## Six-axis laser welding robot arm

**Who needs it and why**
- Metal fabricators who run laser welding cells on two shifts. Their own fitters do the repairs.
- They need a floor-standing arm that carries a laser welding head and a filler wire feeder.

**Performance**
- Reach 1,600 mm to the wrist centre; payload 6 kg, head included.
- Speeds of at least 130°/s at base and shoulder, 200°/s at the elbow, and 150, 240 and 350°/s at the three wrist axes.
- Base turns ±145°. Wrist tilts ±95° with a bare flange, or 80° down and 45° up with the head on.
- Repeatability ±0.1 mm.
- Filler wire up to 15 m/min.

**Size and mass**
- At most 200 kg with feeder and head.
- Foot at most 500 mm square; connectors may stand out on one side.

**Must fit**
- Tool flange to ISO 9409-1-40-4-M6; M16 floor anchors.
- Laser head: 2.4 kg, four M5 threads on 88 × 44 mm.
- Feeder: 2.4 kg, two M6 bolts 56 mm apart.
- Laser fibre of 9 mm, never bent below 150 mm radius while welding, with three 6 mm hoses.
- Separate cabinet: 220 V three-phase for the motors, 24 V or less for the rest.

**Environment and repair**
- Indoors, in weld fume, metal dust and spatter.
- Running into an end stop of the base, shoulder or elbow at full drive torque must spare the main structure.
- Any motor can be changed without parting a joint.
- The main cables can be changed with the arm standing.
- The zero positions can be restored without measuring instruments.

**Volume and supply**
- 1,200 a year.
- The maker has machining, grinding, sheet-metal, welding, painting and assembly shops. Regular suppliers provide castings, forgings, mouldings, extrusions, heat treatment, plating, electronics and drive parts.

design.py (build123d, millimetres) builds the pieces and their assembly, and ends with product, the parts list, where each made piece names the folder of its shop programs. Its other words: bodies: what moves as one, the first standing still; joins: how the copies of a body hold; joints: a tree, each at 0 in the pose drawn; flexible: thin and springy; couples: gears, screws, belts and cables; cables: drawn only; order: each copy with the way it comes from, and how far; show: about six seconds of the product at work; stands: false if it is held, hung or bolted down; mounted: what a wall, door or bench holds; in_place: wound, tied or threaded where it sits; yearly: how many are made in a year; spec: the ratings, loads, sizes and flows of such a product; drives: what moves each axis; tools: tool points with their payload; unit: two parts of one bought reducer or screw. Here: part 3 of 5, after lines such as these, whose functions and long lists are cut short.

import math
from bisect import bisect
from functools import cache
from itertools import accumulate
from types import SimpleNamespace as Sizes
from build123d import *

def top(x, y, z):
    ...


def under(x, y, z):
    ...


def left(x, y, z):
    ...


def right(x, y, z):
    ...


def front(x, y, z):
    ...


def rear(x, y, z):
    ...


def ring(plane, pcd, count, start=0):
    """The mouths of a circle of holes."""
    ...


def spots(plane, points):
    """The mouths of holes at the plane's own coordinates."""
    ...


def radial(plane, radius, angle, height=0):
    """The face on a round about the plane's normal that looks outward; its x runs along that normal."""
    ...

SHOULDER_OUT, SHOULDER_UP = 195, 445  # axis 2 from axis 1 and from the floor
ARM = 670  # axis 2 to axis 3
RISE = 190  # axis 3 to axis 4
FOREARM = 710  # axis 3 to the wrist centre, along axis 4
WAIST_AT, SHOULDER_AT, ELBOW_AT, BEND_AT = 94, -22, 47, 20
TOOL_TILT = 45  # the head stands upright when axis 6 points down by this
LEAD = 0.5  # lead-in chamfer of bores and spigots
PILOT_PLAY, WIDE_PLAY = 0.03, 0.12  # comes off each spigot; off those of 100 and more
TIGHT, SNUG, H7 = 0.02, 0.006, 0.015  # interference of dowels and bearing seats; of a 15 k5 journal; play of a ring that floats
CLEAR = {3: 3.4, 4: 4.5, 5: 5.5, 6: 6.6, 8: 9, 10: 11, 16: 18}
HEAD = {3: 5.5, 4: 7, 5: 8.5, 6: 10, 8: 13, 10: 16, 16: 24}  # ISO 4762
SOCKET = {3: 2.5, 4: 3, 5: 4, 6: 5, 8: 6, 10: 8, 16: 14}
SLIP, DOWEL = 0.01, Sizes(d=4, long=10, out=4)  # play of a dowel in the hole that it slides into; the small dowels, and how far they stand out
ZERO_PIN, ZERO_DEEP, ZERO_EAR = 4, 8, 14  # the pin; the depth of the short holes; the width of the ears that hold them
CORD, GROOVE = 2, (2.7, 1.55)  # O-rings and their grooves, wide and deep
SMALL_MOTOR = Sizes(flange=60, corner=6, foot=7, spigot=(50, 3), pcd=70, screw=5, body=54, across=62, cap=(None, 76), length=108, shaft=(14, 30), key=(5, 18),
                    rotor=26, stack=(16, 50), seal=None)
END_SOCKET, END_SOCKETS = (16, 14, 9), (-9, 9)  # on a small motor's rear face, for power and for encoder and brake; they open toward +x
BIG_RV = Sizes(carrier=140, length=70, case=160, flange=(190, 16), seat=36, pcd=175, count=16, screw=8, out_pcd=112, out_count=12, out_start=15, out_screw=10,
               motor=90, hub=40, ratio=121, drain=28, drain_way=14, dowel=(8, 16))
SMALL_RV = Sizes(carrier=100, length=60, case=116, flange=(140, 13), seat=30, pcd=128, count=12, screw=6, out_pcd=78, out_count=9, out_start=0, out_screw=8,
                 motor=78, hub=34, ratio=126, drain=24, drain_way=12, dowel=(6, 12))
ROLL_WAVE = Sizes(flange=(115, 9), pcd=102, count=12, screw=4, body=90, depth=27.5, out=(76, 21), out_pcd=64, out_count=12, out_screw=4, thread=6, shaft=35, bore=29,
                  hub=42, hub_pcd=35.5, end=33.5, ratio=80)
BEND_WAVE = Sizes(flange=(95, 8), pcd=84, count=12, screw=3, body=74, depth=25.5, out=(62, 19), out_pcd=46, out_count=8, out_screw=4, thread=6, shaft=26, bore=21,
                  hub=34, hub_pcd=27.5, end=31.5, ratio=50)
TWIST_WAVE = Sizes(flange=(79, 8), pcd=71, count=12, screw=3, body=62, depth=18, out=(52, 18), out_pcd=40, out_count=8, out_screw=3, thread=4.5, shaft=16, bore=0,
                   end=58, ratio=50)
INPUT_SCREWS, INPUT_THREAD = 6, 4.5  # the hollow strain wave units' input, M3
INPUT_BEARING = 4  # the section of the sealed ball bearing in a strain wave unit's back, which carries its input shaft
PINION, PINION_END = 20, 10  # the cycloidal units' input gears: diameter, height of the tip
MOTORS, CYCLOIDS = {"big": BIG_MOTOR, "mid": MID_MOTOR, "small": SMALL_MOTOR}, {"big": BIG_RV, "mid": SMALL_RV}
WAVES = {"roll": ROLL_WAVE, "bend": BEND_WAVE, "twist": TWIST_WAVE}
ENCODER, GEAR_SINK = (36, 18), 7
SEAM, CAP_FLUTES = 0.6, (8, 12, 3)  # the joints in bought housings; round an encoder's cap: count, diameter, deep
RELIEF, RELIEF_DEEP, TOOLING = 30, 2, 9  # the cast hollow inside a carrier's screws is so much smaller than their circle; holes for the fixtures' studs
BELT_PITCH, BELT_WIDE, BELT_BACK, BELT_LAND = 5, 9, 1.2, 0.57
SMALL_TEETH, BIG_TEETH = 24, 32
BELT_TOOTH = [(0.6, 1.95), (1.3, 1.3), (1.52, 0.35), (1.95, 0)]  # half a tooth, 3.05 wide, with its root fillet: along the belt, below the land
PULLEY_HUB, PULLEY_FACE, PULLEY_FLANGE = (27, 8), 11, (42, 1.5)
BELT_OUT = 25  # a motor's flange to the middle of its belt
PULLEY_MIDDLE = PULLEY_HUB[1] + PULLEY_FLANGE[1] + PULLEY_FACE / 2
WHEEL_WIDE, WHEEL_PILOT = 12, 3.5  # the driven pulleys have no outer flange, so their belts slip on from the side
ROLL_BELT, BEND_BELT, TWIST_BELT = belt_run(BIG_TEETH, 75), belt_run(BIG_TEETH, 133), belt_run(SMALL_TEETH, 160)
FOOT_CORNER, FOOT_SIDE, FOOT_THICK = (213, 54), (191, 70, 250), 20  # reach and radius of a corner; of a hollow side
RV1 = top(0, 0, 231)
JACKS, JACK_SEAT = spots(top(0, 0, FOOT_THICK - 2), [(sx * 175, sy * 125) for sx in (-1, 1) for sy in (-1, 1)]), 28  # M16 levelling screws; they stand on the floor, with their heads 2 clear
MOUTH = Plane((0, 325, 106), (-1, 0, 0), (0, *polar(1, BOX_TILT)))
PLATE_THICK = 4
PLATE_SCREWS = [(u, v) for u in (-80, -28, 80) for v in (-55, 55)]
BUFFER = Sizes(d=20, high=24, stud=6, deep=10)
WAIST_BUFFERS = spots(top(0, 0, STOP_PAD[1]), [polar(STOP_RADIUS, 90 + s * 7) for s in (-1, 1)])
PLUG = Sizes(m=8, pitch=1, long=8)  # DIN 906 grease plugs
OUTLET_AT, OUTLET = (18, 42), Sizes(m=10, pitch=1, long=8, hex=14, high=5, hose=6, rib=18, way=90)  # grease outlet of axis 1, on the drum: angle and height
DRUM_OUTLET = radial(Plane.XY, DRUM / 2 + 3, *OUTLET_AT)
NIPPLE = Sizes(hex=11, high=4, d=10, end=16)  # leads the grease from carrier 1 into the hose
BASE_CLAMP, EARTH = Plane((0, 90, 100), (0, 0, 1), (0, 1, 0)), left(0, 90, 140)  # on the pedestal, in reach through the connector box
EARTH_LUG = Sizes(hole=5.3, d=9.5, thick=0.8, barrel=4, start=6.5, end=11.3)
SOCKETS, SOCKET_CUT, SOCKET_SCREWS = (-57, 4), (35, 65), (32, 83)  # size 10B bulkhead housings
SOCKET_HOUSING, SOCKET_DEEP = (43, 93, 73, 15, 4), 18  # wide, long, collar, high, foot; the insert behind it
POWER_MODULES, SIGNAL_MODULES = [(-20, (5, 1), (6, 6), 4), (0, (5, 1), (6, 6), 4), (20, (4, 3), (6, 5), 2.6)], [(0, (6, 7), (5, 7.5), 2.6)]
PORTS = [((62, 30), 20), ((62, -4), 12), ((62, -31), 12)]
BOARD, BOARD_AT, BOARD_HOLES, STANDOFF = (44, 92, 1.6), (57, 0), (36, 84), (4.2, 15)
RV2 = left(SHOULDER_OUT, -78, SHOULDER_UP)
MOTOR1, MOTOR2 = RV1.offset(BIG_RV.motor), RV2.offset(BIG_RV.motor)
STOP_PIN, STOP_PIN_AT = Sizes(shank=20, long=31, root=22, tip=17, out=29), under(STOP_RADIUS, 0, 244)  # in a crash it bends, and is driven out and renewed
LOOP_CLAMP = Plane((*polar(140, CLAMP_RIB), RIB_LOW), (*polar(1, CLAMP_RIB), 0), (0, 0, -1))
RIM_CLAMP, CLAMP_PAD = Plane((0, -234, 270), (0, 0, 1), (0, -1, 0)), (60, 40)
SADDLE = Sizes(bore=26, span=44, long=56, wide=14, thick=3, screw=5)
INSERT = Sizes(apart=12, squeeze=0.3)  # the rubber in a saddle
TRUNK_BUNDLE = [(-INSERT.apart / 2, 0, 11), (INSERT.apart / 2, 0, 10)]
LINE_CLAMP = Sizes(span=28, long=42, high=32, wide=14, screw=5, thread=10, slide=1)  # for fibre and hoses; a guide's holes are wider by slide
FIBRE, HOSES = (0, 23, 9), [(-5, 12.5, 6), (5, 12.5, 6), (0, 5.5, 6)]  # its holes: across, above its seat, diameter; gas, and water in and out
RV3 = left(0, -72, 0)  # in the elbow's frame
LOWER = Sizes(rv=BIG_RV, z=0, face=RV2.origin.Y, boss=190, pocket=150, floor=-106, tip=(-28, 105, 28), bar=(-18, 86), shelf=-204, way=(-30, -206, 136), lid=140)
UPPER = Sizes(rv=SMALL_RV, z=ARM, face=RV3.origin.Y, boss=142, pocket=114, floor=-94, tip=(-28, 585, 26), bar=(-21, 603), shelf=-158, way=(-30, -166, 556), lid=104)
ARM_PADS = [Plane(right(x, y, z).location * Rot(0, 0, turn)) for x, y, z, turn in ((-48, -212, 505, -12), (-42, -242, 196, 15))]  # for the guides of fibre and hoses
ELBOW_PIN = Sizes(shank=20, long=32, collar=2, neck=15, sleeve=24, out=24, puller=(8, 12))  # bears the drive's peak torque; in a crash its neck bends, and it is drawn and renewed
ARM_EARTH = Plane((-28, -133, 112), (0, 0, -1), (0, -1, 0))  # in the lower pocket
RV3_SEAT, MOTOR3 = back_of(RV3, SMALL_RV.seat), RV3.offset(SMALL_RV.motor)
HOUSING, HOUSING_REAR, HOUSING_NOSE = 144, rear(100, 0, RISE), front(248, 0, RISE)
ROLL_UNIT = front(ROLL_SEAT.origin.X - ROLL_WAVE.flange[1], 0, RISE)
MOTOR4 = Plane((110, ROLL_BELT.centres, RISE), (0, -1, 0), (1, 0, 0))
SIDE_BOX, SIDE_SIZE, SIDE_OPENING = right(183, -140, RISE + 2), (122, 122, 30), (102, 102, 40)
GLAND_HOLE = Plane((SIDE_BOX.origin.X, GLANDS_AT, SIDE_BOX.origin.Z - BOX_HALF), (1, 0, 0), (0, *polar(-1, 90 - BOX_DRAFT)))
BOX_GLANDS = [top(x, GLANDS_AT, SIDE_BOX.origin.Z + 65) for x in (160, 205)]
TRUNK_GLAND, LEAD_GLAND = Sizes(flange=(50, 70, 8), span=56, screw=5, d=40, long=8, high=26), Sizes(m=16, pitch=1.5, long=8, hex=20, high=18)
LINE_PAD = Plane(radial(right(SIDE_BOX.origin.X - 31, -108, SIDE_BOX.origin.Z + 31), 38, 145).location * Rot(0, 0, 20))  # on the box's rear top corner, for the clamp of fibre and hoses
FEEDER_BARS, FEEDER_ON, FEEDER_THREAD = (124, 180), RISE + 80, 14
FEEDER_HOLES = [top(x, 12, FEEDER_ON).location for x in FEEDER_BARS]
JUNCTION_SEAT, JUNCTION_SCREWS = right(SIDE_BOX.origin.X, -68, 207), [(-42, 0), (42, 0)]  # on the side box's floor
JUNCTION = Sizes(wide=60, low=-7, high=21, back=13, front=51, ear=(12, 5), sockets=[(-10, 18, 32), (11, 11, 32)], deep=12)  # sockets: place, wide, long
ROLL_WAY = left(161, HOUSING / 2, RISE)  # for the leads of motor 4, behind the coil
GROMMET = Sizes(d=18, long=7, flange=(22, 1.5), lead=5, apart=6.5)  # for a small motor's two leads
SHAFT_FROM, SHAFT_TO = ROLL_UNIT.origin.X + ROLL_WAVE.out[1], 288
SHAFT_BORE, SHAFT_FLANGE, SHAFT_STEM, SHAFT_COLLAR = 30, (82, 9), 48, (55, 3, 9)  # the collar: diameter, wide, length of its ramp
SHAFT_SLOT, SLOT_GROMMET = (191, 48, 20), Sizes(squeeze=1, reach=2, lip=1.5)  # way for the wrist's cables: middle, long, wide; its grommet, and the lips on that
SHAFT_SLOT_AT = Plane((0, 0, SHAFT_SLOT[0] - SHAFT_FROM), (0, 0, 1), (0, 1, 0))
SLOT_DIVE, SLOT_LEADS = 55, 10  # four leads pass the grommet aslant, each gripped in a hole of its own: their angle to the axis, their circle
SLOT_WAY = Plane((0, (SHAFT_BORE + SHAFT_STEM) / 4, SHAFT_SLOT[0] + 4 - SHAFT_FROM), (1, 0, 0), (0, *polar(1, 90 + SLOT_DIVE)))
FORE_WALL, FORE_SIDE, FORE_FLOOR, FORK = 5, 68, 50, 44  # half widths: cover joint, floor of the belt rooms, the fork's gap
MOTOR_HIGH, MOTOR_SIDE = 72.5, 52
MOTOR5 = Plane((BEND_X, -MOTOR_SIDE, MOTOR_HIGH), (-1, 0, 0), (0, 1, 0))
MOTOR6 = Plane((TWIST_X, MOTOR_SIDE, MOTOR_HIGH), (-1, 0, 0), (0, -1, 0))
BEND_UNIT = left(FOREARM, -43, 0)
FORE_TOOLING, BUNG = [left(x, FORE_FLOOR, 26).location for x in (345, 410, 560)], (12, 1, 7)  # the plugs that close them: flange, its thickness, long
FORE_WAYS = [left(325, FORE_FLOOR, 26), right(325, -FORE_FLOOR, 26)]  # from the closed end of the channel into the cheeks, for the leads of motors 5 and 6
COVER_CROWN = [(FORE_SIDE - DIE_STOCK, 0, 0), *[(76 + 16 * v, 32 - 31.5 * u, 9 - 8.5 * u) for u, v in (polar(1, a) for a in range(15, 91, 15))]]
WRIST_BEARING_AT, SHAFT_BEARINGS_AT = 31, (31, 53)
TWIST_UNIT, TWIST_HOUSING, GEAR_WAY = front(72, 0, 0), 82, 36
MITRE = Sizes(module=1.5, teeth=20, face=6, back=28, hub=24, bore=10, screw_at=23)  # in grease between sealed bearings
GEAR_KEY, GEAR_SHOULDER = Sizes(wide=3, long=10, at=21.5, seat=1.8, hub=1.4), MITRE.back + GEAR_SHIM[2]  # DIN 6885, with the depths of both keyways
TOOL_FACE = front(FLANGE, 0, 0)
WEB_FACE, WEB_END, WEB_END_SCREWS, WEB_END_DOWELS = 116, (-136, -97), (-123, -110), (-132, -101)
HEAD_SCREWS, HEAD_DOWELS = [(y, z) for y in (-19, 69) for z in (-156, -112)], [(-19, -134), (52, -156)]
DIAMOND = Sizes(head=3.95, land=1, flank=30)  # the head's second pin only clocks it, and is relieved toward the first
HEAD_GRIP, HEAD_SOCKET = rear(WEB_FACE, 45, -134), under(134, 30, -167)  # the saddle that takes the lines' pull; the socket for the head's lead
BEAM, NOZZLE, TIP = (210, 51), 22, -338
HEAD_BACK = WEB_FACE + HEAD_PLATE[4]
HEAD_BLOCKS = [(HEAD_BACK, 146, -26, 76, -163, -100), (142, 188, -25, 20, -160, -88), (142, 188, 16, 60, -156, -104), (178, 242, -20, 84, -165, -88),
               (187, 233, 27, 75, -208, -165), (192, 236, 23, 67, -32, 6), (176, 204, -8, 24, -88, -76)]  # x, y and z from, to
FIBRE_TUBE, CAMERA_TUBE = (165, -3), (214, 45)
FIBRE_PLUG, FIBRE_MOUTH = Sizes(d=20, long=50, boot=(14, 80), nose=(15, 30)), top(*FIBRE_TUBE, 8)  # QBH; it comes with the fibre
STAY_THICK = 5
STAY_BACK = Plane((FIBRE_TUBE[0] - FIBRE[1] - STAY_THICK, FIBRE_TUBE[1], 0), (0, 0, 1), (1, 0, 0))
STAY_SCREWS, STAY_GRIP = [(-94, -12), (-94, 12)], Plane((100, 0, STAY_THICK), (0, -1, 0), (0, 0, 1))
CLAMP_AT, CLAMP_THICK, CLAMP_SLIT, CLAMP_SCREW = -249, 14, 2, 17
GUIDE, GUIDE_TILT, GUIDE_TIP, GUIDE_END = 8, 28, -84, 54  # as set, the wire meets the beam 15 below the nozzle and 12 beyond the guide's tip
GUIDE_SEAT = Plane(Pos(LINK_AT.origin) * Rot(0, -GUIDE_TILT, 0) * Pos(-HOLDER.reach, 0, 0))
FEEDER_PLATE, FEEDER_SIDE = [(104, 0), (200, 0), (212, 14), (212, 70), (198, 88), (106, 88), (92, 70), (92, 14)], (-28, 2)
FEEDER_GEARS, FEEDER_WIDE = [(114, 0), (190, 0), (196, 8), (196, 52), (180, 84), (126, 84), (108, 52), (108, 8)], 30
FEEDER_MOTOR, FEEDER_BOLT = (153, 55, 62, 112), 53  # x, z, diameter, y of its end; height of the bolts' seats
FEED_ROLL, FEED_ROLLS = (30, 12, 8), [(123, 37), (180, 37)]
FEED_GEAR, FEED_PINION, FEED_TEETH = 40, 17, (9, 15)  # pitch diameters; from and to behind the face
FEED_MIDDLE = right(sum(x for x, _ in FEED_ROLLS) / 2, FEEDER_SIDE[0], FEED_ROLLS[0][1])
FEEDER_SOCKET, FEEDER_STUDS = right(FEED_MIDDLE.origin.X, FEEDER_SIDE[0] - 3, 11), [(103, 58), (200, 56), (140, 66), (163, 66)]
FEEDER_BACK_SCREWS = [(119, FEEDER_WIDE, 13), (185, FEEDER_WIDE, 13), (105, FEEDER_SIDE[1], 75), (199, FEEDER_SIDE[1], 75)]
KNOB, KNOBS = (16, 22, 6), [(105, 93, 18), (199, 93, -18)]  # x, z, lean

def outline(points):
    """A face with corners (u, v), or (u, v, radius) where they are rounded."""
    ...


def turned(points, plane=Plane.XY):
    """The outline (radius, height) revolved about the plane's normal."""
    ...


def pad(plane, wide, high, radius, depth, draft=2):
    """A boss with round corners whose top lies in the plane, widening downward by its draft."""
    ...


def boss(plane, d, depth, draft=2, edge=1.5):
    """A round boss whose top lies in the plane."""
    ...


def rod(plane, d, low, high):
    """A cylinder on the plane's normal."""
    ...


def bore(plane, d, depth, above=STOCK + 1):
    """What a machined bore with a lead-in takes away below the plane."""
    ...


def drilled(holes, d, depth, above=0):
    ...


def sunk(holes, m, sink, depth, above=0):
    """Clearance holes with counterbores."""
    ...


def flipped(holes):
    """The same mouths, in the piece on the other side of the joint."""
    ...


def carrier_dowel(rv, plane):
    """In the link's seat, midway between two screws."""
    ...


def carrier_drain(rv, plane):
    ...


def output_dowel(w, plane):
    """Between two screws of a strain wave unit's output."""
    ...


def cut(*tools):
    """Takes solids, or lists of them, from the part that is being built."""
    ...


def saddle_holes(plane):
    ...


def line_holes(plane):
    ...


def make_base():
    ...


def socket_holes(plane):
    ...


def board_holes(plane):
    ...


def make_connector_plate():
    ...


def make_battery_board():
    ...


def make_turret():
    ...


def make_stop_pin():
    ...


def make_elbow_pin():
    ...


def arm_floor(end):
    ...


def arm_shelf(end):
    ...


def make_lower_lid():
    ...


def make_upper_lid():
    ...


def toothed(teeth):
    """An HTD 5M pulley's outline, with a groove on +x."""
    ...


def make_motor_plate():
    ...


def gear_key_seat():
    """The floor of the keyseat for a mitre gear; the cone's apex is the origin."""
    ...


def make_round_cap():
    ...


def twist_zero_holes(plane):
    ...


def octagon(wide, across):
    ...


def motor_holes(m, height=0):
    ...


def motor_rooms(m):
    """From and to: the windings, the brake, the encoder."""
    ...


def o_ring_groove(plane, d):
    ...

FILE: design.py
@cache
def make_motor_case(size):
    m = MOTORS[size]
    side, (cap, cap_from), (windings, brake, encoder) = m.body / 2, m.cap, motor_rooms(m)
    with BuildPart() as case:
        with BuildSketch():
            RectangleRounded(m.flange, m.flange, m.corner)
        extrude(amount=m.foot)
        extrude(octagon(m.body, m.across), cap_from)
        add(turned([(0, -m.spigot[1]), (m.spigot[0] / 2 - LEAD, -m.spigot[1]), ((m.spigot[0] - PILOT_PLAY) / 2, LEAD - m.spigot[1]),
                    ((m.spigot[0] - PILOT_PLAY) / 2, 0), (0, 0)]))
        if cap:  # round encoder cap; sockets on terminal boxes
            add(boss(top(0, 0, m.length), cap, m.length - cap_from, 2, 4))
            add([pad(front(side + 4, 0, cap_from - 22), 58, 44, 3, 8, 0), pad(front(side + 20, 0, m.plugs[0]), 42, 42, 4, 22, 0),
                 boss(front(side + 32, 0, m.plugs[0]), 28, 13, 0), pad(front(side - 2, 0, m.plugs[1]), 32, 26, 3, 18, 0),
                 boss(front(side + 12, 0, m.plugs[1]), 20, 15, 0)])
            count, flute, deep = CAP_FLUTES
            cut(drilled(ring(top(0, 0, m.length), cap + flute - 2 * deep, count, 180 / count)[1:-1], flute, m.length - cap_from - 8),
                tube(cap - 16, cap - 16 + 2 * SEAM, m.length - SEAM, m.length))
        else:
            extrude(octagon(m.body - 1, m.across - 1), m.length)
            if m.seal:
                add([pad(front(side + 3, 0, z), 16, 14, 2, 5, 0) for z in m.plugs])
            else:
                add([pad(top(0, v, m.length + END_SOCKET[2]), *END_SOCKET[:2], 2, END_SOCKET[2], 0) for v in END_SOCKETS])
        cut(drilled(ring(top(0, 0, m.length), m.across + m.screw, 4, 45), 2 * m.screw, m.length - m.foot))  # channels along the corners
        cut([rod(Plane.XY, m.body - 8, *room) for room in (windings, brake)], rod(Plane.XY, ENCODER[0] + 4, *encoder))
        cut(rod(Plane.XY, m.shaft[0] + 3.06, -m.spigot[1], encoder[0]), drilled(motor_holes(m, m.foot), CLEAR[m.screw] if m.seal else m.screw, m.foot))
        if m.seal:
            cut(o_ring_groove(under(0, 0, 0), m.seal))
    return case.part


def tube(bore_d, d, low, high):
    return turned([(bore_d / 2, low), (d / 2, low), (d / 2, high), (bore_d / 2, high)])


@cache
def make_stator(size):
    m = MOTORS[size]
    (low, high), gap, yoke = m.stack, m.rotor / 2 + 0.5, m.body / 2 - 4
    return turned([(gap, low), (gap + 2, low), (gap + 2, low - 5, 2), (yoke - 3, low - 5, 2), (yoke - 3, low), (yoke, low), (yoke, high), (yoke - 3, high),
                   (yoke - 3, high + 5, 2), (gap + 2, high + 5, 2), (gap + 2, high), (gap, high)])


@cache
def make_rotor(size):
    m = MOTORS[size]
    (d, long), (low, high), (windings, _, encoder) = m.shaft, m.stack, motor_rooms(m)
    r, journal, collar = (d - PILOT_PLAY) / 2, d / 2 + 1.5, d / 2 + 4
    with BuildPart() as rotor:
        add(turned([(0, -long), (r - LEAD, -long), (r, LEAD - long), (r, -m.spigot[1]), (journal, -m.spigot[1]), (journal, windings[0] + 0.1),
                    (collar, windings[0] + 0.1), (collar, low), (m.rotor / 2, low), (m.rotor / 2, high),
                    (collar, high), (collar, windings[1] - 0.1), (journal, windings[1] - 0.1), (journal, encoder[0] - 0.5), (4, encoder[0] - 0.5),
                    (4, encoder[0] + 9), (0, encoder[0] + 9)]))
        with BuildSketch(Plane((0, 0, m.key[1] / 2 + 2 - long), (0, 0, 1), (1, 0, 0))):  # DIN 6885 key
            SlotOverall(m.key[1], m.key[0] - PILOT_PLAY)
        extrude(amount=d / 2 + 2)
        if m.seal:
            cut(rod(Plane.XY, 6, -long, 18 - long))
    return rotor.part


@cache
def make_brake(size):
    m = MOTORS[size]
    low, high = motor_rooms(m)[1]
    hub, r = m.shaft[0] / 2 + 1.6, m.body / 2 - 6
    return turned([(hub + 3, low), (r, low), (r, high - 5), (r - 5, high - 5), (r - 5, high - 3), (r, high - 3), (r, high - 1), (hub, high - 1), (hub, high - 5),
                   (hub + 3, high - 5)])


@cache
def make_encoder():
    d, high = ENCODER
    return turned([(4.1, 0), (d / 2, 0), (d / 2, high - 5), (d / 2 - 2, high - 5), (d / 2 - 2, high - 2), (d / 2, high - 2), (d / 2, high), (0, high),
                   (0, 10), (4.1, 10)])


def keyway(d, wide, low, high, deep=2.3):
    return Solid.make_box(d / 2 + deep, wide, high - low, Plane((0, -wide / 2, low)))


# ---- Cycloidal reducers, bought; the output face lies on z = 0, the motor toward +z
def main_bearings(rv):
    """Bore, outside, and from and to of each."""
    return rv.carrier - 16, rv.case - 10, (14, 24), (rv.length - 14, rv.length - 4)


@cache
def make_cycloid_case(size):
    rv = CYCLOIDS[size]
    (flange, thick), (_, race, near, far), r, pins = rv.flange, main_bearings(rv), (rv.case - WIDE_PLAY) / 2, rv.carrier / 2 - 1
    groove = [(r, rv.seat + 8), (r - GROOVE[1], rv.seat + 8), (r - GROOVE[1], rv.seat + 8 + GROOVE[0]), (r, rv.seat + 8 + GROOVE[0])]
    with BuildPart() as case:
        add(turned([(race / 2, 6), (r, 6), (r, rv.seat - thick), (flange / 2, rv.seat - thick), (flange / 2, rv.seat), (r, rv.seat), *groove, (r, rv.length - 1),
                    (r - 1, rv.length), (race / 2, rv.length),
                    (race / 2, far[0]), (pins, far[0]), (pins, near[1]), (race / 2, near[1])]))
        cut(drilled(case_holes(rv), CLEAR[rv.screw], thick))
    return case.part


def case_holes(rv):
    return ring(under(0, 0, rv.seat - rv.flange[1]), rv.pcd, rv.count, 180 / rv.count)


def carrier_holes(rv):
    return ring(under(0, 0, 0), rv.out_pcd, rv.out_count, rv.out_start)


@cache
def make_cycloid_carrier(size):
    """With the envelope of its cranks and its two discs. Grease comes in at the motor's end, passes the discs and pins, and leaves by a port in the output face."""
    rv, m = CYCLOIDS[size], MOTORS[size]
    (bore_d, _, near, far), r, disc, middle = main_bearings(rv), (rv.carrier - WIDE_PLAY) / 2, rv.carrier / 2 - 1.2, rv.length / 2 + 5
    journal, hub_end = bore_d / 2 - 0.02, rv.motor - m.shaft[1] - 7
    with BuildPart() as carrier:
        add(turned([(0, 0), (r - LEAD, 0), (r, LEAD), (r, near[0] - 1), (journal + 3, near[0] - 1), (journal + 3, near[0] - 0.02), (journal, near[0] - 0.02),
                    (journal, near[1] + 1), (disc, near[1] + 1), (disc, middle - 0.5), (journal, middle - 0.5),
                    (journal, middle + 0.5), (disc, middle + 0.5), (disc, far[0] - 1), (journal, far[0] - 1), (journal, far[1] + 0.02), (journal + 3, far[1] + 0.02),
                    (journal + 3, rv.length - 1),
                    (rv.hub / 2 + 1, rv.length - 1), (rv.hub / 2 + 1, hub_end), (PINION / 2 + 0.3, hub_end), (PINION / 2 + 0.3, PINION_END - 2),
                    (0, PINION_END - 2)]))
        cut(drilled(carrier_holes(rv), rv.out_screw, 16), drilled(flipped(carrier_dowel(rv, Plane.XY)), rv.dowel[0] + SLIP, rv.dowel[1] / 2 + 1))
        cut(drilled(flipped(carrier_drain(rv, Plane.XY)), PLUG.m, PLUG.long + 2), drilled(flipped(carrier_drain(rv, Plane.XY)), 6, near[1] + 4),
            rod(left(0, rv.drain, near[1] + 2), 4, 0, rv.carrier / 2))
    return carrier.part


@cache
def make_main_bearing(size):
    bore_d, d, (low, high), _ = main_bearings(CYCLOIDS[size])
    a, b, wide = bore_d / 2, d / 2, high - low
    return turned([(a, 0), (a + 4, 0), (a + 4, 1.5), (b - 4, 1.5), (b - 4, 0), (b, 0), (b, wide), (b - 4, wide), (b - 4, wide - 1.5), (a + 4, wide - 1.5),
                   (a + 4, wide), (a, wide)])


@cache
def make_lip_seal(d, outside, wide):
    """The air side lies on z = 0."""
    a, b = d / 2, outside / 2
    return turned([(a + 1, 0), (b, 0), (b, wide), (b - 1.2, wide), (b - 1.2, 1.6), (a + 2.2, 1.6), (a + 2.2, wide - 1), (a + 1.2, wide - 1),
                   (a - WIDE_PLAY / 2, 0.7 * wide), (a + 1, 2)])


@cache
def make_input_gear(size):
    """In the motor's coordinates."""
    rv, m = CYCLOIDS[size], MOTORS[size]
    (d, long), face, tip = m.shaft, -m.spigot[1] - 2, PINION_END - rv.motor
    with BuildPart() as gear:
        add(turned([(d / 2, face), (rv.hub / 2, face), (rv.hub / 2, -long - 5), (PINION / 2, -long - 5), (PINION / 2, tip + 1), (PINION / 2 - 1, tip), (0, tip),
                    (0, -long), (d / 2, -long)]))
        cut(keyway(d, m.key[0], -long, face), sunk([under(0, 0, tip).location], 6, GEAR_SINK, -tip - long + 1, 1))
    return gear.part


# ---- Strain wave units, bought; the flange's seat lies on z = 0, the output toward +z
def wave_output_holes(w, plane):
    return ring(plane, w.out_pcd, w.out_count, 180 / w.out_count)


def wave_holes(w, plane):
    return ring(plane, w.pcd, w.count, 180 / w.count)


@cache
def make_wave_rollers(size, play=0):
    """The envelope of the output bearing's crossed rollers."""
    w, half = WAVES[size], 2.5 + play
    r, z = w.out[0] / 2, w.out[1] / 2
    return turned([(r - half, z), (r, z - half), (r + half, z), (r, z + half)])


@cache
def make_wave_housing(size):
    w = WAVES[size]
    (flange, thick), r, high, race, spline, way = w.flange, (w.body - PILOT_PLAY) / 2, w.out[1] - 3, w.out[0] / 2 + 0.1, w.out[0] / 2 - 4.8, w.shaft / 2 + INPUT_BEARING
    with BuildPart() as housing:
        add(turned([(way, -w.depth), (r - LEAD, -w.depth), (r, LEAD - w.depth), (r, 0), (flange / 2, 0), (flange / 2, thick), (r, thick), (r, high - LEAD),
                    (r - LEAD, high), (race, high), (race, 2), (spline, 2), (spline, INPUT_BEARING - w.depth), (way, INPUT_BEARING - w.depth)]))
        cut(make_wave_rollers(size), drilled(wave_holes(w, top(0, 0, thick)), CLEAR[w.screw], thick))
        if w is TWIST_WAVE:
            cut(drilled(twist_zero_holes(top(0, 0, thick)), CLEAR[ZERO_PIN], thick))
    return housing.part


@cache
def make_wave_bearing(size):
    w = WAVES[size]
    return tube(w.shaft + PILOT_PLAY, w.shaft + 2 * INPUT_BEARING + TIGHT, -w.depth, INPUT_BEARING - w.depth)


def make_wave_output(size):
    """The bearing's inner ring with the flexspline's cup."""
    w = WAVES[size]
    (d, face), cup, way = w.out, w.out[0] / 2 - 5, w.shaft / 2 + 0.03
    with BuildPart() as output:
        add(turned([(w.bore / 2, face), (d / 2 - LEAD, face), (d / 2, face - LEAD), (d / 2, 2.3), (cup, 2.3), (cup, 5 - w.depth), (cup - 0.8, 5 - w.depth),
                    (cup - 0.8, 4), (way, 4), (way, face - 4), (w.bore / 2, face - 4)]))
        cut(make_wave_rollers(size, 0.04), drilled(wave_output_holes(w, top(0, 0, face)), w.out_screw, w.thread),
            drilled(output_dowel(w, top(0, 0, face)), DOWEL.d + SLIP, DOWEL.out + LEAD))
    return output.part


@cache
def make_wave_generator(size):
    w = WAVES[size]
    r, cam, low = w.shaft / 2, w.out[0] / 2 - 5.9, 4.2 - w.depth
    inside = [(r, low), (r + 3, low), (r + 3, low + 1), (cam, low + 1), (cam, low + 9), (r, low + 9), (r, w.out[1] - 4.2), (w.bore / 2, w.out[1] - 4.2),
              (w.bore / 2, -w.end)]
    with BuildPart() as generator:
        if w.bore:
            add(turned([*inside, (w.hub / 2 - LEAD, -w.end), (w.hub / 2, LEAD - w.end), (w.hub / 2, -w.depth - 0.2), (r, -w.depth - 0.2)]))
            cut(drilled(ring(under(0, 0, -w.end), w.hub_pcd, INPUT_SCREWS), 3, INPUT_THREAD))
        else:
            end, apex = (MITRE.bore - SLIP) / 2, -TWIST_UNIT.origin.X
            add(turned([*inside, (end - LEAD, -w.end), (end, LEAD - w.end), (end, apex + GEAR_SHOULDER), (r, apex + GEAR_SHOULDER)]))
            cut(Pos(0, 0, apex) * gear_key_seat().location * make_key(GEAR_KEY.wide, GEAR_KEY.long))
    return generator.part


# ---- Belts, pulleys and gears, bought
def on_belt(belt, s, h):
    """The point s along the pitch line, clockwise from the top of the driven pulley, and h outside it."""
    a, r1, r2 = belt.slant, belt.r1 + h, belt.r2 + h
    run, turn = belt.centres * math.cos(a), belt.r2 * (math.pi - 2 * a)
    if s < run:
        return r1 * math.sin(a) + s * math.cos(a), r1 * math.cos(a) - s * math.sin(a)
    if s < run + turn:
        t = math.pi / 2 - a - (s - run) / belt.r2
        return belt.centres + r2 * math.cos(t), r2 * math.sin(t)
    s -= run + turn
    if s < run:
        return belt.centres + r2 * math.sin(a) - s * math.cos(a), -r2 * math.cos(a) - s * math.sin(a)
    t = a - math.pi / 2 - (s - run) / belt.r1
    return r1 * math.cos(t), r1 * math.sin(t)


def make_belt(belt):
    tooth = [(-u, deep) for u, deep in BELT_TOOTH[::-1]] + BELT_TOOTH
    teeth = [on_belt(belt, (k + 0.5) * BELT_PITCH + u, -BELT_LAND - deep) for k in range(belt.teeth) for u, deep in tooth]
    (x1, y1), (x2, y2) = on_belt(belt, 0, BELT_BACK), on_belt(belt, belt.centres * math.cos(belt.slant), BELT_BACK)
    with BuildPart() as loop:
        with BuildLine() as back:
            Line((x1, y1), (x2, y2))
            ThreePointArc((x2, y2), (belt.centres + belt.r2 + BELT_BACK, 0), (x2, -y2))
            Line((x2, -y2), (x1, -y1))
            ThreePointArc((x1, -y1), (-belt.r1 - BELT_BACK, 0), (x1, y1))
        extrude(Pos(0, 0, -BELT_WIDE / 2) * Face(back.wire(), [Wire.make_polygon(teeth)]), BELT_WIDE, (0, 0, 1))
    return loop.part


def make_motor_pulley(flanges=2):
    """The hub's end lies on z = 0; keyway on +x, set screw on +y."""
    (hub, long), (flange, thick), d = PULLEY_HUB, PULLEY_FLANGE, SMALL_MOTOR.shaft[0]
    with BuildPart() as pulley:
        extrude(Plane.XY.offset(long) * toothed(SMALL_TEETH), PULLEY_FACE + 2 * thick)
        add([rod(Plane.XY, hub, 0, long), *[rod(Plane.XY, flange, z, z + thick) for z in (long, long + thick + PULLEY_FACE)[:flanges]]])
        cut(bore(under(0, 0, 0), d, 30), keyway(d, SMALL_MOTOR.key[0], 0, 30), rod(left(0, 0, long / 2), 5, 0, hub))
    return pulley.part


def gear_screws():
    """Their mouths in the hub: one bears on the key, and one, square to it, on the shaft."""
    return [radial(Plane.XY, MITRE.hub / 2, angle, MITRE.screw_at).location for angle in (0, 90)]


def make_mitre_gear():
    """The cone's apex is the origin; a gap and the keyway lie on +x."""
    m, pitch = MITRE.module, MITRE.module * MITRE.teeth / 2
    cone, slant = pitch * math.sqrt(2), math.sqrt(0.5)
    small = 1 - MITRE.face / cone

    def at(height, share=1):
        return (pitch + height * slant) * share, (pitch - height * slant) * share

    def half_gap(height):  # involute of 20 degrees on the back cone, with 0.12 of backlash
        base, r = cone * math.cos(math.radians(20)), cone + height
        rolled = [math.tan(a) - a for a in (math.acos(min(base / r, 1)), math.radians(20))]
        return ((math.pi * m / 4 + 0.03) / cone + rolled[0] - rolled[1]) * math.sqrt(2)

    heights = [m * k for k in (-1.25, -0.8, -0.4, 0, 0.5, 1.2)]
    flank = [(h, half_gap(h)) for h in heights]
    rim = [(h, -a) for h, a in flank[::-1]] + flank
    gap = Solid.make_loft([Wire.make_polygon([(at(h, share)[0], at(h, share)[0] * math.tan(a), at(h, share)[1]) for h, a in rim])
                           for share in (small - 0.1, 1.1)], ruled=True)
    with BuildPart() as gear:
        add(turned([(MITRE.bore / 2, at(-2 * m, small)[1]), at(-2 * m, small), at(m, small), at(m), at((MITRE.hub / 2 - pitch) / slant), (MITRE.hub / 2, MITRE.back),
                    (MITRE.bore / 2 + LEAD, MITRE.back), (MITRE.bore / 2, MITRE.back - LEAD)]))
        cut([Rot(0, 0, 360 * k / MITRE.teeth) * gap for k in range(MITRE.teeth)], drilled(gear_screws(), 4, MITRE.hub / 2),
            keyway(MITRE.bore, GEAR_KEY.wide, 0, MITRE.back, GEAR_KEY.hub))
    return gear.part


# ---- Standard parts
@cache
def make_screw(m, long):
    """ISO 4762."""
    with BuildPart() as screw:
        add(turned([(0, -long), (0.39 * m, -long), (m / 2, 0.12 * m - long), (m / 2, 0), (HEAD[m] / 2, 0), (HEAD[m] / 2, 0.9 * m), (0.45 * HEAD[m], m), (0, m)]))
        with BuildSketch(Plane.XY.offset(m)):
            RegularPolygon(SOCKET[m] / 2, 6, major_radius=False)
        extrude(amount=-0.55 * m, mode=Mode.SUBTRACT)
    return screw.part


@cache
def make_set_screw(m, long):
    """ISO 4026; a DIN 906 plug has the same outline."""
    with BuildPart() as screw:
        add(turned([(0, -long), (0.39 * m, -long), (m / 2, 0.12 * m - long), (m / 2, 0), (0, 0)]))
        with BuildSketch():
            RegularPolygon(m / 4, 6, major_radius=False)
        extrude(amount=-m / 2, mode=Mode.SUBTRACT)
    return screw.part


@cache
def make_dowel(d, long):
    return turned([(0, 0), (0.4 * d, 0), (d / 2, 0.1 * d), (d / 2, long - 0.1 * d), (0.4 * d, long), (0, long)])


def make_diamond_pin():
    """A round shank, and a head that is relieved along x."""
    slope = math.tan(math.radians(DIAMOND.flank))
    tip = (math.sqrt(DIAMOND.head**2 - DIAMOND.land**2) + DIAMOND.land / slope) / 2
    with BuildPart() as pin:
        add(make_dowel(DIAMOND.head, DOWEL.long))
        with BuildSketch():
            Polygon((tip * slope, 0), (0, tip), (-tip * slope, 0), (0, -tip))
        extrude(amount=DOWEL.long, mode=Mode.INTERSECT)
        add(make_dowel(DOWEL.d, DOWEL.long - DOWEL.out))
    return pin.part


@cache
def make_o_ring(mean):
    return Solid.make_torus(mean / 2, CORD / 2)


@cache
def make_race(bearing, outer):
    d, outside, wide = bearing
    split, near = d + (outside - d) * 0.32, d + (outside - d) * 0.68
    if outer:
        return turned([(near / 2, 0), (outside / 2, 0, 0.5), (outside / 2, wide, 0.5), (near / 2, wide), (near / 2, wide - 0.3), (split / 2 + 0.03, wide - 0.3),
                       (split / 2 + 0.03, 0.3), (near / 2, 0.3)])
    return turned([(d / 2, 0, 0.5), (split / 2, 0), (split / 2, wide), (d / 2, wide, 0.5)])


@cache
def make_key(wide, long):
    """DIN 6885 A."""
    with BuildPart() as key:
        with BuildSketch():
            SlotOverall(long, wide)
        extrude(amount=wide)
    return key.part


def make_buffer(size):
    r, stud = size.d / 2, size.stud / 2
    return turned([(0, -size.deep), (stud, -size.deep), (stud, 0), (r, 0), (r, size.high, 2), (0, size.high)])


def make_sleeve():
    """Stretched over the neck of an elbow stop pin."""
    pin, way = ELBOW_PIN, ELBOW_PIN.neck / 2 - 0.1
    return turned([(way + 1.5, pin.collar), (pin.sleeve / 2, pin.collar), (pin.sleeve / 2, pin.out, 2), (way, pin.out), (way, pin.collar + 1.5)])


@cache
def make_washer(hole, d, thick):
    return tube(hole, d, 0, thick)


def hexagon(across, low, high):
    with BuildPart() as prism:
        with BuildSketch(Plane.XY.offset(low)):
            RegularPolygon(across / 2, 6, major_radius=False)
        extrude(amount=high - low)
    return prism.part


def make_gland(size, holes):
    """As tightened, with its seal; holes are (x, y, diameter)."""
    with BuildPart() as gland:
        add([turned([(0, -size.long), (size.m / 2, -size.long), (size.m / 2, 0), (size.hex / 2 - 1, 0), (size.hex / 2 - 1, size.high, 4), (0, size.high)]),
             hexagon(size.hex, 0, 4), hexagon(size.hex, 0.35 * size.high, 0.7 * size.high)])
        cut([rod(top(x, y, 0), d, -size.long, size.high) for x, y, d in holes], rod(Plane.XY, size.m - 5, -size.long, 0))
    return gland.part


def make_trunk_gland():
    """Its two halves as tightened, with the slit seal and the gasket."""
    g, (wide, long, thick) = TRUNK_GLAND, TRUNK_GLAND.flange
    with BuildPart() as gland:
        add([pad(top(0, 0, thick), wide, long, 14, thick, 0), turned([(0, -g.long), (g.d / 2 - 1, -g.long), (g.d / 2, 0), (g.d / 2, g.high, 4), (0, g.high)])])
        cut([rod(top(x, y, 0), d, -g.long, g.high) for x, y, d in TRUNK_BUNDLE], rod(Plane.XY, g.d - 8, -g.long, 0),
            drilled(gland_screws(), CLEAR[g.screw], thick))
    return gland.part


def gland_screws():
    return ring(top(0, 0, TRUNK_GLAND.flange[2]), TRUNK_GLAND.span, 2, 90)


def make_drain_nipple():
    with BuildPart() as nipple:
        add([rod(Plane.XY, PLUG.m, -PLUG.long, 0), hexagon(NIPPLE.hex, 0, NIPPLE.high), rod(Plane.XY, NIPPLE.d, 0, NIPPLE.end)])
        cut(rod(Plane.XY, 4, -PLUG.long, NIPPLE.end), rod(Plane.XY, OUTLET.hose, NIPPLE.high, NIPPLE.end))
    return nipple.part


def make_drain_outlet():
    """Drawn with its cap on."""
    with BuildPart() as outlet:
        add([rod(Plane.XY, OUTLET.m, -OUTLET.long, 0), hexagon(OUTLET.hex, 0, OUTLET.high - 2), rod(Plane.XY, OUTLET.m, 0, OUTLET.high)])
        cut(rod(Plane.XY, OUTLET.hose, -OUTLET.long, OUTLET.high - 1))
    return outlet.part


def make_bung():
    (flange, thick, long), r = BUNG, TOOLING / 2 + 0.1
    return turned([(0, -long), (r - LEAD, -long), (r, 1 - long), (r, 0), (flange / 2, 0), (flange / 2, thick), (r - 1.2, thick), (r - 1.2, 1.2 - long), (0, 1.2 - long)])


def make_earth_lug():
    """A crimped ring terminal; its wire leaves along +x."""
    lug = EARTH_LUG
    with BuildPart() as terminal:
        with BuildSketch():
            Circle(lug.d / 2)
            Rectangle(lug.start + 0.6, lug.barrel - 0.6, align=(Align.MIN, Align.CENTER))
            Circle(lug.hole / 2, mode=Mode.SUBTRACT)
        extrude(amount=lug.thick)
        with BuildSketch(front(lug.start, 0, lug.barrel / 2)):
            Circle(lug.barrel / 2)
            Circle(lug.barrel / 2 - lug.thick, mode=Mode.SUBTRACT)
        extrude(amount=lug.end - lug.start)
    return terminal.part


@cache
def make_insert(*holes):
    wide = SADDLE.bore + INSERT.squeeze
    with BuildPart() as insert:
        with BuildSketch(Plane.XZ):
            SlotOverall(SADDLE.bore + wide, wide, rotation=90)
            Rectangle(SADDLE.long, SADDLE.long, align=(Align.CENTER, Align.MAX), mode=Mode.SUBTRACT)
            for across, above, d in holes:
                with Locations((across, SADDLE.bore / 2 + above)):
                    Circle(d / 2, mode=Mode.SUBTRACT)
        extrude(amount=SADDLE.wide / 2, both=True)
    return insert.part

def make_saddle():
    r, t = SADDLE.bore / 2, SADDLE.thick
    with BuildPart() as saddle:
        with BuildSketch(Plane.XZ):
            Rectangle(SADDLE.long, t, align=(Align.CENTER, Align.MIN))
            SlotOverall(2 * SADDLE.bore + 2 * t, SADDLE.bore + 2 * t, rotation=90)
            SlotOverall(2 * SADDLE.bore, 2 * r, rotation=90, mode=Mode.SUBTRACT)
            Rectangle(SADDLE.long, 2 * SADDLE.long, align=(Align.CENTER, Align.MAX), mode=Mode.SUBTRACT)
        extrude(amount=SADDLE.wide / 2, both=True)
        cut(drilled(saddle_holes(top(0, 0, t)), CLEAR[SADDLE.screw], t))
    return saddle.part


def make_line_clamp(play=0):
    """Split, and drawn closed; the lines run along y."""
    c = LINE_CLAMP
    with BuildPart() as clamp:
        with BuildSketch(Plane.XZ):
            add(outline([(-c.long / 2, 0), (c.long / 2, 0), (c.long / 2, c.high, 2), (-c.long / 2, c.high, 2)]))
            for across, above, d in (FIBRE, *HOSES):
                with Locations((across, above)):
                    Circle((d + play) / 2, mode=Mode.SUBTRACT)
        extrude(amount=c.wide / 2, both=True)
        cut(drilled(line_holes(top(0, 0, c.high)), CLEAR[c.screw], c.high))
    return clamp.part


def make_socket_housing():
    """Size 10B bulkhead housing."""
    wide, long, collar, high, foot = SOCKET_HOUSING
    with BuildPart() as housing:
        add([pad(top(0, 0, foot), wide, long, 5, foot, 0), pad(top(0, 0, high), wide, collar, 4, high, 0)])
        add([rod(left(u, 0, 8), 5, -collar / 2 - 2, collar / 2 + 2) for u in (-11, 11)])  # the latches' pivots
        cut(pad(top(0, 0, high + 1), SOCKET_CUT[0] - 1, SOCKET_CUT[1] - 1, 2, high + 2, 0))
        with Locations(top(0, 0, foot)):
            with GridLocations(*SOCKET_SCREWS, 2, 2):
                Hole(CLEAR[4] / 2)
    return housing.part


def make_socket_insert(modules):
    wide, long, high = SOCKET_CUT[0] - 1, SOCKET_CUT[1] - 1, SOCKET_HOUSING[3] - 5
    with BuildPart() as insert:
        add(pad(top(0, 0, high), wide, long, 2, high + SOCKET_DEEP, 0))
        with Locations(top(0, 0, high)):
            for v, count, pitch, d in modules:
                with Locations((0, v)), GridLocations(*pitch, *count):
                    Hole(d / 2, 8)
    return insert.part


def make_socket_latch():
    """A steel stirrup that swings over the hood's studs."""
    wide, _, collar, high, _ = SOCKET_HOUSING
    side, out = collar / 2, wide / 2 + 1
    with BuildPart() as latch:
        for y in (side + 1.5, -side):
            with BuildSketch(right(0, y, 0)):
                add(outline([(7, 4.5, 2), (out + 5, 4.5, 2), (out + 5, high + 1, 1), (out - 4, high + 1, 2), (7, 12, 2)]))
                with Locations((11, 8)):
                    Circle(2.5, mode=Mode.SUBTRACT)
            extrude(amount=1.5)
        add(pad(front(out + 5, 0, high - 4), collar + 1, 7, 1, 2, 0))
    return latch.part


@cache
def make_port_plug(d):
    """Hollow, with a barb behind the plate."""
    r, back = d / 2, -PLATE_THICK
    return turned([(r - 2, back - 3), (r - LEAD, back - 3), (r + 0.7, back), (r, back), (r, 0), (r + 3, 0), (r + 2.5, 7, 1.5), (0, 7), (0, 4), (r - 2, 4)])


def make_grommet():
    """Slit, so that it closes round two leads whose plugs have passed the hole."""
    r, (flange, thick) = GROMMET.d / 2 + 0.15, GROMMET.flange
    with BuildPart() as grommet:
        add(turned([(0, -GROMMET.long), (r - LEAD, -GROMMET.long), (r, 1 - GROMMET.long), (r, 0), (flange / 2, 0), (flange / 2, thick), (0, thick)]))
        cut(drilled(ring(top(0, 0, thick), GROMMET.apart, 2), GROMMET.lead, GROMMET.long + thick))
    return grommet.part


def slot_way(grow):
    with BuildPart() as way:
        with BuildSketch(SHAFT_SLOT_AT):
            SlotOverall(SHAFT_SLOT[1] + 2 * grow, SHAFT_SLOT[2] + 2 * grow)
        extrude(amount=SHAFT_STEM)
    return way.part


def make_slot_grommet():
    """It is squeezed into the hollow shaft's slot, with a lip on either side of the wall. It is slit to each hole, and shuts the slot round the four leads."""
    g, inner, outer = SLOT_GROMMET, SHAFT_BORE / 2, SHAFT_STEM / 2
    with BuildPart() as grommet:
        for grow, low, high in ((g.squeeze, inner, outer), (g.reach, outer, outer + g.lip), (g.reach, inner - 1, inner)):
            add(slot_way(grow) & turned([(low, 0), (high, 0), (high, SHAFT_TO), (low, SHAFT_TO)]))
        cut(drilled(ring(SLOT_WAY, SLOT_LEADS, 4, 135 - SLOT_DIVE), GROMMET.lead, 16, 16))
    return grommet.part


def junction_socket(k):
    return Plane((JUNCTION.sockets[k][0], JUNCTION.low, (JUNCTION.back + JUNCTION.front) / 2), (1, 0, 0), (0, -1, 0))


def make_junction():
    """The head of the elbow's harness, whose leads are moulded into its back and top. Its two sockets look down at the trunks, and are in reach with the side cover off."""
    j, (ear, thick), reach = JUNCTION, JUNCTION.ear, JUNCTION_SCREWS[1][0]
    with BuildPart() as junction:
        add(pad(top(0, (j.low + j.high) / 2, j.front), j.wide, j.high - j.low, 2, j.front - j.back, 0))
        add(pad(top(0, 0, j.back + thick), 2 * reach + ear, ear, ear / 2, thick, 0))
        add([rod(at, ear - 1, 0, j.back) for at in spots(Plane.XY, JUNCTION_SCREWS)])
        cut(drilled(spots(top(0, 0, j.back + thick), JUNCTION_SCREWS), CLEAR[4], j.back + thick),
            [pad(junction_socket(k), wide, long, 2, j.deep, 0) for k, (_, wide, long) in enumerate(j.sockets)])
    return junction.part


# ---- Wire feeder, laser head and wire guide, bought
def feeder_bolts():
    return [Pos(hole.position.X, hole.position.Y, FEEDER_BOLT) for hole in FEEDER_HOLES]


def knob_seats():
    return [Pos(x, FEEDER_SIDE[0] + 8, z) * Rot(0, lean, 0) for x, z, lean in KNOBS]


def make_feeder():
    (face, back), (x, z, d, end), side = FEEDER_SIDE, FEEDER_MOTOR, right(0, FEEDER_SIDE[0], 0)
    with BuildPart() as feeder:
        extrude(right(0, back, 0) * outline([(*p, 4) for p in FEEDER_PLATE]), back - face, (0, -1, 0))
        extrude(right(0, FEEDER_WIDE, 0) * outline([(*p, 4) for p in FEEDER_GEARS]), FEEDER_WIDE - back, (0, -1, 0))
        add([boss(left(x, end, z), d, end - FEEDER_WIDE, 0, 3), boss(left(x, end + 6, z), 22, 7, 0),
             *[rod(seat, KNOB[2], -14, KNOB[1] / 2) for seat in knob_seats()]])
        cut([rod(right(u, face, v), FEED_ROLL[0] + 2, -FEED_ROLL[2] + 2, 1) for u, v in FEED_ROLLS], sunk(feeder_bolts(), 6, 0.01, FEEDER_BOLT + 1, 60))
        low, high = -FEED_TEETH[1] - 0.1, 0.1 - FEED_TEETH[0]
        cut([tool for u, v in FEED_ROLLS for tool in (rod(right(u, face, v), FEED_GEAR + 2, low, high), rod(right(u, face, v), FEED_ROLL[1] + 8.1, low, 0))],
            rod(FEED_MIDDLE, FEED_PINION + 2, low, high), rod(FEED_MIDDLE, 8.06, -FEED_TEETH[1] - 12.1, low))
        add([boss(right(u, face - 9, v), FEED_ROLL[1], FEED_TEETH[1] + 10, 0) for u, v in FEED_ROLLS])
        add([boss(FEEDER_SOCKET, 10, 4, 0, 0.5), *[boss(right(u, face - 5, v), 5, 6, 0, 0.5) for u, v in FEEDER_STUDS]])
        for s, (u, v) in zip((-1, 1), FEED_ROLLS):  # the arms, which house the pressure rolls, with their pivots; the wire's inlet and outlet
            extrude(side * outline([(x + s * 2, v + 18, 2), (x + s * 12, v + 14, 2), (u, v + 20, 6), (u + s * 16, v + 15, 2), (u + s * 24, v + 34, 2),
                                    (u, v + 46, 8), (x + s * 2, v + 44, 4)]), 3, (0, -1, 0))
            add([boss(right(x + s * 8, face - 5, v + 36), 6, 3, 0, 0.5), rod(front(x, face + 6, v + 15), 9, *sorted((s * 55, s * 67)))])
        cut(drilled([left(*at).location for at in FEEDER_BACK_SCREWS], 6, 2), left(x, end - 12, z).location * tube(d - 2 * SEAM, d + 2, 0, SEAM),
            [pad(right(u, face, v), wide, high, 0.4, 1, 0) for u, v, wide, high in ((x - 1, 36, 2, 34), (100, 46, 14, 2), (204, 46, 14, 2))])  # screw wells and seams
    return feeder.part


def make_feed_roll():
    """With the envelope of its gear."""
    (d, hub, wide), (near, far) = FEED_ROLL, FEED_TEETH
    way, neck, gear = hub / 2 + 0.03, hub / 2 + 4, FEED_GEAR / 2 - 0.1
    return turned([(way, -far), (gear, -far), (gear, -near), (neck, -near), (neck, 2.5 - wide), (d / 2, 2.5 - wide), (d / 2, 2), (way, 2)])


def make_feeder_pinion():
    """The end of the gear motor's shaft."""
    (near, far), r = FEED_TEETH, FEED_PINION / 2 - 0.1
    return turned([(0, -far - 12), (4, -far - 12), (4, -far), (r, -far), (r, -near), (0, -near)])


def make_knob():
    d, high, stem = KNOB
    with BuildPart() as knob:
        add(turned([(0, high / 2), (stem / 2, high / 2), (stem / 2, 0), (d / 2 - 2, 0), (d / 2, 5), (d / 2, high, 2), (0, high)]))
        cut(drilled(ring(top(0, 0, high), d + 1, 8), 3, high - 6))
    return knob.part


def make_laser_head():
    x, y = BEAM
    with BuildPart() as head:
        for x0, x1, y0, y1, z0, z1 in HEAD_BLOCKS:
            add(pad(top((x0 + x1) / 2, (y0 + y1) / 2, z1), x1 - x0, y1 - y0, 2, z1 - z0, 0))
        add(turned([(0, -90), (15, -90), (15, -82), (12, -82), (12, -24), (15, -24), (15, 8, 2), (0, 8)], top(*FIBRE_TUBE, 0)))  # QBH socket for the fibre
        add(turned([(0, -90), (16, -90), (16, -78), (12, -76), (12, -30), (3, -30), (3, 14), (0, 14)], top(*CAMERA_TUBE, 0)))
        add(turned([(0, -206), (21, -206), (21, -222), (13, -236), (NOZZLE / 2, -236), (NOZZLE / 2, -285), (NOZZLE / 2 - 1, -286), (7, -326), (0, -326)],
                   top(x, y, 0)))
        add([pad(front(244, 32, -126), 88, 62, 2, 3, 0), pad(left(x, 78, -184), 36, 22, 2, 4, 0), boss(left(x, 84, -184), 8, 7, 0, 1),
             pad(right(165, -28, -112), 36, 36, 2, 4, 0),
             *[boss(right(194, -34, z), 10, 15, 0, 1) for z in (-122, -144)], *[boss(left(u, 86, z), 5, 3, 0, 0.5) for u in (184, 236) for z in (-108, -156)]])  # lids, window drawer, water and gas ports
        add([*[boss(right(u, -30, z), 5, 3, 0, 0.5) for u in (152, 178) for z in (-99, -125)], *[boss(front(246, v, z), 5, 3, 0, 0.5) for v in (-6, 70) for z in (-101, -151)],
             *[boss(right(u, 25, z), 5, 3, 0, 0.5) for u in (194, 226) for z in (-174, -199)], *[boss(right(u, -27, -148), 5, 3, 0, 0.5) for u in (152, 165)],
             *[rod(top(*FIBRE_TUBE, 0), 26, z, z + 3) for z in (-70, -46)], rod(top(*CAMERA_TUBE, 0), 27, -50, -44), boss(HEAD_SOCKET, 10, 5, 0, 0.5)])  # screw heads and lock rings
        cut([pad(left(u, 85, -130), wide, 36, 2, 3, 0) for u, wide in ((197, 14), (223, 16))], pad(front(245, 32, -126), 60, 40, 2, 2, 0),
            drilled(head_holes(), 5, 12),
            drilled(head_holes(places=HEAD_DOWELS), DOWEL.d + SLIP, DOWEL.out + 1), drilled(stay_holes(), 5, 12),
            rod(FIBRE_MOUTH, FIBRE_PLUG.nose[0], -FIBRE_PLUG.nose[1] - 1, 0))
    return head.part


def head_holes(x=HEAD_BACK, places=HEAD_SCREWS):
    return [rear(x, y, z).location for y, z in places]


def stay_holes():
    return flipped(spots(STAY_BACK.offset(STAY_THICK), STAY_SCREWS))


def make_fibre_plug():
    """Its shoulder lies on z = 0."""
    p, (boot, end), (nose, deep) = FIBRE_PLUG, FIBRE_PLUG.boot, FIBRE_PLUG.nose
    return turned([(0, -deep), (nose / 2 - 1, -deep), (nose / 2, 2 - deep), (nose / 2, 0), (p.d / 2, 0), (p.d / 2, p.long, 1), (boot / 2 + 1, p.long + 2), (boot / 2 - 1, end), (0, end)])


def make_nozzle_tip():
    return turned([(2, TIP), (3, TIP), (7, -326), (2, -326)], top(*BEAM, 0))


def make_wire_guide():
    r, tip, end = (GUIDE - PILOT_PLAY) / 2, GUIDE_TIP, GUIDE_END
    return turned([(0.8, tip), (1.5, tip), (2.5, tip + 10), (2.5, -14), (r, -12), (r, 22), (GUIDE / 2 + 1.5, 22), (GUIDE / 2 + 1.5, end, 1), (0.8, end)])


# ---- Where the links stand
BASE = Rot(0, 0, 180)
TURRET = Rot(0, 0, 90 + WAIST_AT)
UPPER_ARM = TURRET * Pos(SHOULDER_OUT, 0, SHOULDER_UP) * Rot(0, SHOULDER_AT, 0)
ELBOW = UPPER_ARM * Pos(0, 0, ARM) * Rot(0, ELBOW_AT, 0)
FORE = ELBOW * Pos(0, 0, RISE)
WRIST = FORE * Pos(FOREARM, 0, 0) * Rot(0, BEND_AT, 0)
HEAD_FRAME = WRIST * Rot(0, -TOOL_TILT, 0)


def on(frame, plane):
    return frame * plane.location


def up(height):
    return Pos(0, 0, height)


def each(frame, holes, lift=0):
    return [frame * hole * up(lift) for hole in holes]


FLIP = Rot(180, 0, 0)
PLATE = on(BASE, MOUTH)
CASES = [on(TURRET, RV1), on(TURRET, RV2), on(ELBOW, RV3)]
CARRIERS = [on(BASE, RV1), on(UPPER_ARM, left(0, LOWER.face, LOWER.z)), on(UPPER_ARM, left(0, UPPER.face, UPPER.z))]
UNITS = [on(ELBOW, ROLL_UNIT), on(FORE, BEND_UNIT), on(WRIST, TWIST_UNIT)]
OUTPUTS = [UNITS[0], on(WRIST, left(0, BEND_UNIT.origin.Y, 0)), UNITS[2]]


def belt_drive(frame, motor, centre, belt):
    """Where a belt and what it turns lie, with the teeth in mesh; z points away from the motor."""
    shaft = motor.offset(-BELT_OUT).origin
    centre = Vector(centre).project_to_plane(motor.offset(-BELT_OUT))
    at = on(frame, Plane(centre, shaft - centre, -motor.z_dir))
    upper, run = math.pi / 2 - belt.slant, belt.centres * math.cos(belt.slant)
    driven = at * Rot(0, 0, math.degrees(upper + BELT_PITCH / 2 / belt.r1))
    driver = at * Pos(belt.centres, 0, 0) * Rot(0, 0, math.degrees(upper + (run - BELT_PITCH / 2) / belt.r2))
    return Sizes(belt=at, driven=driven, wheel=driven * up(-WHEEL_WIDE / 2), pulley=driver * up(-PULLEY_MIDDLE), rotor=driver * up(-BELT_OUT) * FLIP)


ROLL_DRIVE, BEND_DRIVE = belt_drive(ELBOW, MOTOR4, ROLL_UNIT.origin, ROLL_BELT), belt_drive(FORE, MOTOR5, BEND_UNIT.origin, BEND_BELT)
TWIST_DRIVE = belt_drive(FORE, MOTOR6, BEND_UNIT.origin, TWIST_BELT)
CROSS = TWIST_DRIVE.driven * up(-MOTOR_SIDE - BELT_OUT)
MESH = (CROSS.inverse() * WRIST).x_axis.direction
TWIST_GEAR = on(WRIST, front(0, 0, 0)) * Rot(0, 0, math.degrees(math.atan2(MESH.Y, MESH.X)) + 180 / MITRE.teeth)
GEAR_SCREW_TIPS = gear_key_seat().origin.X + GEAR_KEY.wide, (MITRE.bore - SLIP) / 2
GEARS, WHEELS = [CROSS, TWIST_GEAR], [ROLL_DRIVE.wheel, BEND_DRIVE.wheel]
INPUTS = [wheel * up(WHEEL_PILOT - w.end) * FLIP for wheel, w in zip(WHEELS, (ROLL_WAVE, BEND_WAVE))] + [TWIST_GEAR * up(TWIST_UNIT.origin.X)]
PULLEYS = [ROLL_DRIVE.pulley, BEND_DRIVE.pulley, TWIST_DRIVE.pulley, TWIST_DRIVE.driven * up(-PULLEY_MIDDLE)]
BIG_MOTORS = [on(TURRET, MOTOR1) * Rot(0, 0, 180), on(TURRET, MOTOR2) * Rot(0, 0, 90)]
ELBOW_MOTOR = on(ELBOW, MOTOR3)
SMALL_MOTORS = [on(ELBOW, MOTOR4), on(FORE, MOTOR5) * Rot(0, 0, -90), on(FORE, MOTOR6) * Rot(0, 0, 90)]
MOTOR_PLATES = [on(FORE, at) * FLIP for at in (MOTOR5, MOTOR6)]
SHAFT = UNITS[0] * up(ROLL_WAVE.out[1])
NOSE_AT, BELT_COVER_AT, SIDE_COVER_AT = on(ELBOW, HOUSING_NOSE), on(ELBOW, HOUSING_REAR), on(ELBOW, SIDE_BOX)
JUNCTION_AT, GLANDS = on(ELBOW, JUNCTION_SEAT), [on(ELBOW, at) for at in (GLAND_HOLE, *BOX_GLANDS)]
AXIS5 = on(FORE, left(FOREARM, 0, 0))
CAPS = [on(FORE, facing(FOREARM, side * COVER_CROWN[-1][0], 0)) for facing, side in ((left, 1), (right, -1))]
TOOL_AT = on(WRIST, TOOL_FACE)
WEB_AT, HEAD_PLATE_AT, CLAMP = on(HEAD_FRAME, right(0, 0, 0)), on(HEAD_FRAME, front(WEB_FACE, 0, 0)), HEAD_FRAME * Pos(*BEAM, CLAMP_AT)
FEEDER = ELBOW * up(FEEDER_ON)
LIDS = [on(UPPER_ARM, arm_floor(end)) for end in (LOWER, UPPER)]
SADDLES = [on(TURRET, RIM_CLAMP), *[on(UPPER_ARM, arm_shelf(end)) for end in (LOWER, UPPER)], on(TURRET, LOOP_CLAMP),
           on(BASE, BASE_CLAMP) * Rot(0, 0, 180), on(HEAD_FRAME, HEAD_GRIP)]
STAY, FIBRE_AT, GUIDE_AT = on(HEAD_FRAME, STAY_BACK), on(HEAD_FRAME, FIBRE_MOUTH), on(CLAMP, GUIDE_SEAT)
LINE_GUIDES, LINE_CLAMPS = [on(UPPER_ARM, at) for at in ARM_PADS[::-1]], [on(ELBOW, LINE_PAD), on(STAY, STAY_GRIP)]
EARTHS = [on(BASE, EARTH), on(UPPER_ARM, ARM_EARTH)]
GROMMETS = [on(frame, at) * Rot(0, 0, 90) for frame, at in zip((ELBOW, FORE, FORE), (ROLL_WAY, *FORE_WAYS))]
BUNGS = each(FORE, FORE_TOOLING) + each(FORE, flipped([at * up(-2 * FORE_FLOOR) for at in FORE_TOOLING]))
DRAINS = [carrier * at for carrier, rv in zip(CARRIERS, (BIG_RV, BIG_RV, SMALL_RV)) for at in flipped(carrier_drain(rv, Plane.XY))]
ROLLS_AT, PINION_AT = [on(FEEDER, right(x, FEEDER_SIDE[0], z)) for x, z in FEED_ROLLS], on(FEEDER, FEED_MIDDLE)
SOCKETS_AT = [PLATE * Pos(u, 0, PLATE_THICK) for u in SOCKETS]
BOARD_PLACE = PLATE * Pos(*BOARD_AT, PLATE_THICK - STANDOFF[1]) * FLIP
SHAFT_BEARINGS = [AXIS5 * up(y) for y in SHAFT_BEARINGS_AT]
RING_IN = CORD / 2 - GROOVE[1]  # an O-ring's middle from the face that it is let into


if __name__ == "__main__":
    lower_lid, upper_lid, saddle, cap = make_lower_lid(), make_upper_lid(), make_saddle(), make_round_cap()
    buffer, sleeve, plug = make_buffer(BUFFER), make_sleeve(), make_set_screw(PLUG.m, PLUG.long)
    elbow_pin, line_clamp, line_guide = make_elbow_pin(), make_line_clamp(), make_line_clamp(LINE_CLAMP.slide)
    housing, latch, lug, grommet, bung = make_socket_housing(), make_socket_latch(), make_earth_lug(), make_grommet(), make_bung()
    dowel, lead_gland = make_dowel(DOWEL.d, DOWEL.long), make_gland(LEAD_GLAND, [(0, 0, GROMMET.lead)])
    pulley, gear, motor_plate = make_motor_pulley(), make_mitre_gear(), make_motor_plate()
    standoff, roll, knob = tube(3, STANDOFF[0], 0, STANDOFF[1]), make_feed_roll(), make_knob()
    assembly = Compound(children=[
        BASE * make_base(),  # Base-1
        *[at * make_screw(16, FOOT_THICK) for at in each(BASE, JACKS, 2)],  # Levelling screw
        *[at * buffer for at in each(BASE, WAIST_BUFFERS)],  # Waist buffer
        *[at * lug for at in EARTHS],  # Earth lug
        *[at * up(EARTH_LUG.thick) * make_screw(5, 10) for at in EARTHS],  # Earth screw
        DRAINS[0] * make_drain_nipple(),  # Drain nipple-1
        on(BASE, DRUM_OUTLET) * make_drain_outlet(),  # Drain outlet-1
        PLATE * make_connector_plate(),  # Connector plate-1
        *[at * make_screw(4, 10) for at in each(PLATE, spots(Plane.XY, PLATE_SCREWS), PLATE_THICK)],  # Plate screw
        SOCKETS_AT[0] * housing,  # Power connector housing-1
        SOCKETS_AT[0] * make_socket_insert(POWER_MODULES),  # Power connector insert-1
        *[SOCKETS_AT[0] * Rot(0, 0, turn) * latch for turn in (0, 180)],  # Power connector latch
        SOCKETS_AT[1] * housing,  # Connector housing-1
        SOCKETS_AT[1] * make_socket_insert(SIGNAL_MODULES),  # Connector insert-1
        *[SOCKETS_AT[1] * Rot(0, 0, turn) * latch for turn in (0, 180)],  # Connector latch
        *[at * make_screw(4, 8) for at in each(PLATE, socket_holes(Plane.XY), PLATE_THICK + SOCKET_HOUSING[4])],  # Connector screw
        PLATE * Pos(*PORTS[0][0], PLATE_THICK) * make_port_plug(PORTS[0][1]),  # Large port plug-1
        *[PLATE * Pos(*at, PLATE_THICK) * make_port_plug(d) for at, d in PORTS[1:]],  # Small port plug
        *[at * FLIP * standoff for at in each(PLATE, board_holes(Plane.XY), PLATE_THICK)],  # Standoff
        BOARD_PLACE * make_battery_board(),  # Battery board-1
        *[at * FLIP * make_screw(3, 6) for at in each(PLATE, board_holes(Plane.XY), PLATE_THICK - STANDOFF[1] - BOARD[2])],  # Board screw
        TURRET * make_turret(),  # Turret-1
        on(TURRET, STOP_PIN_AT) * make_stop_pin(),  # Stop pin-1
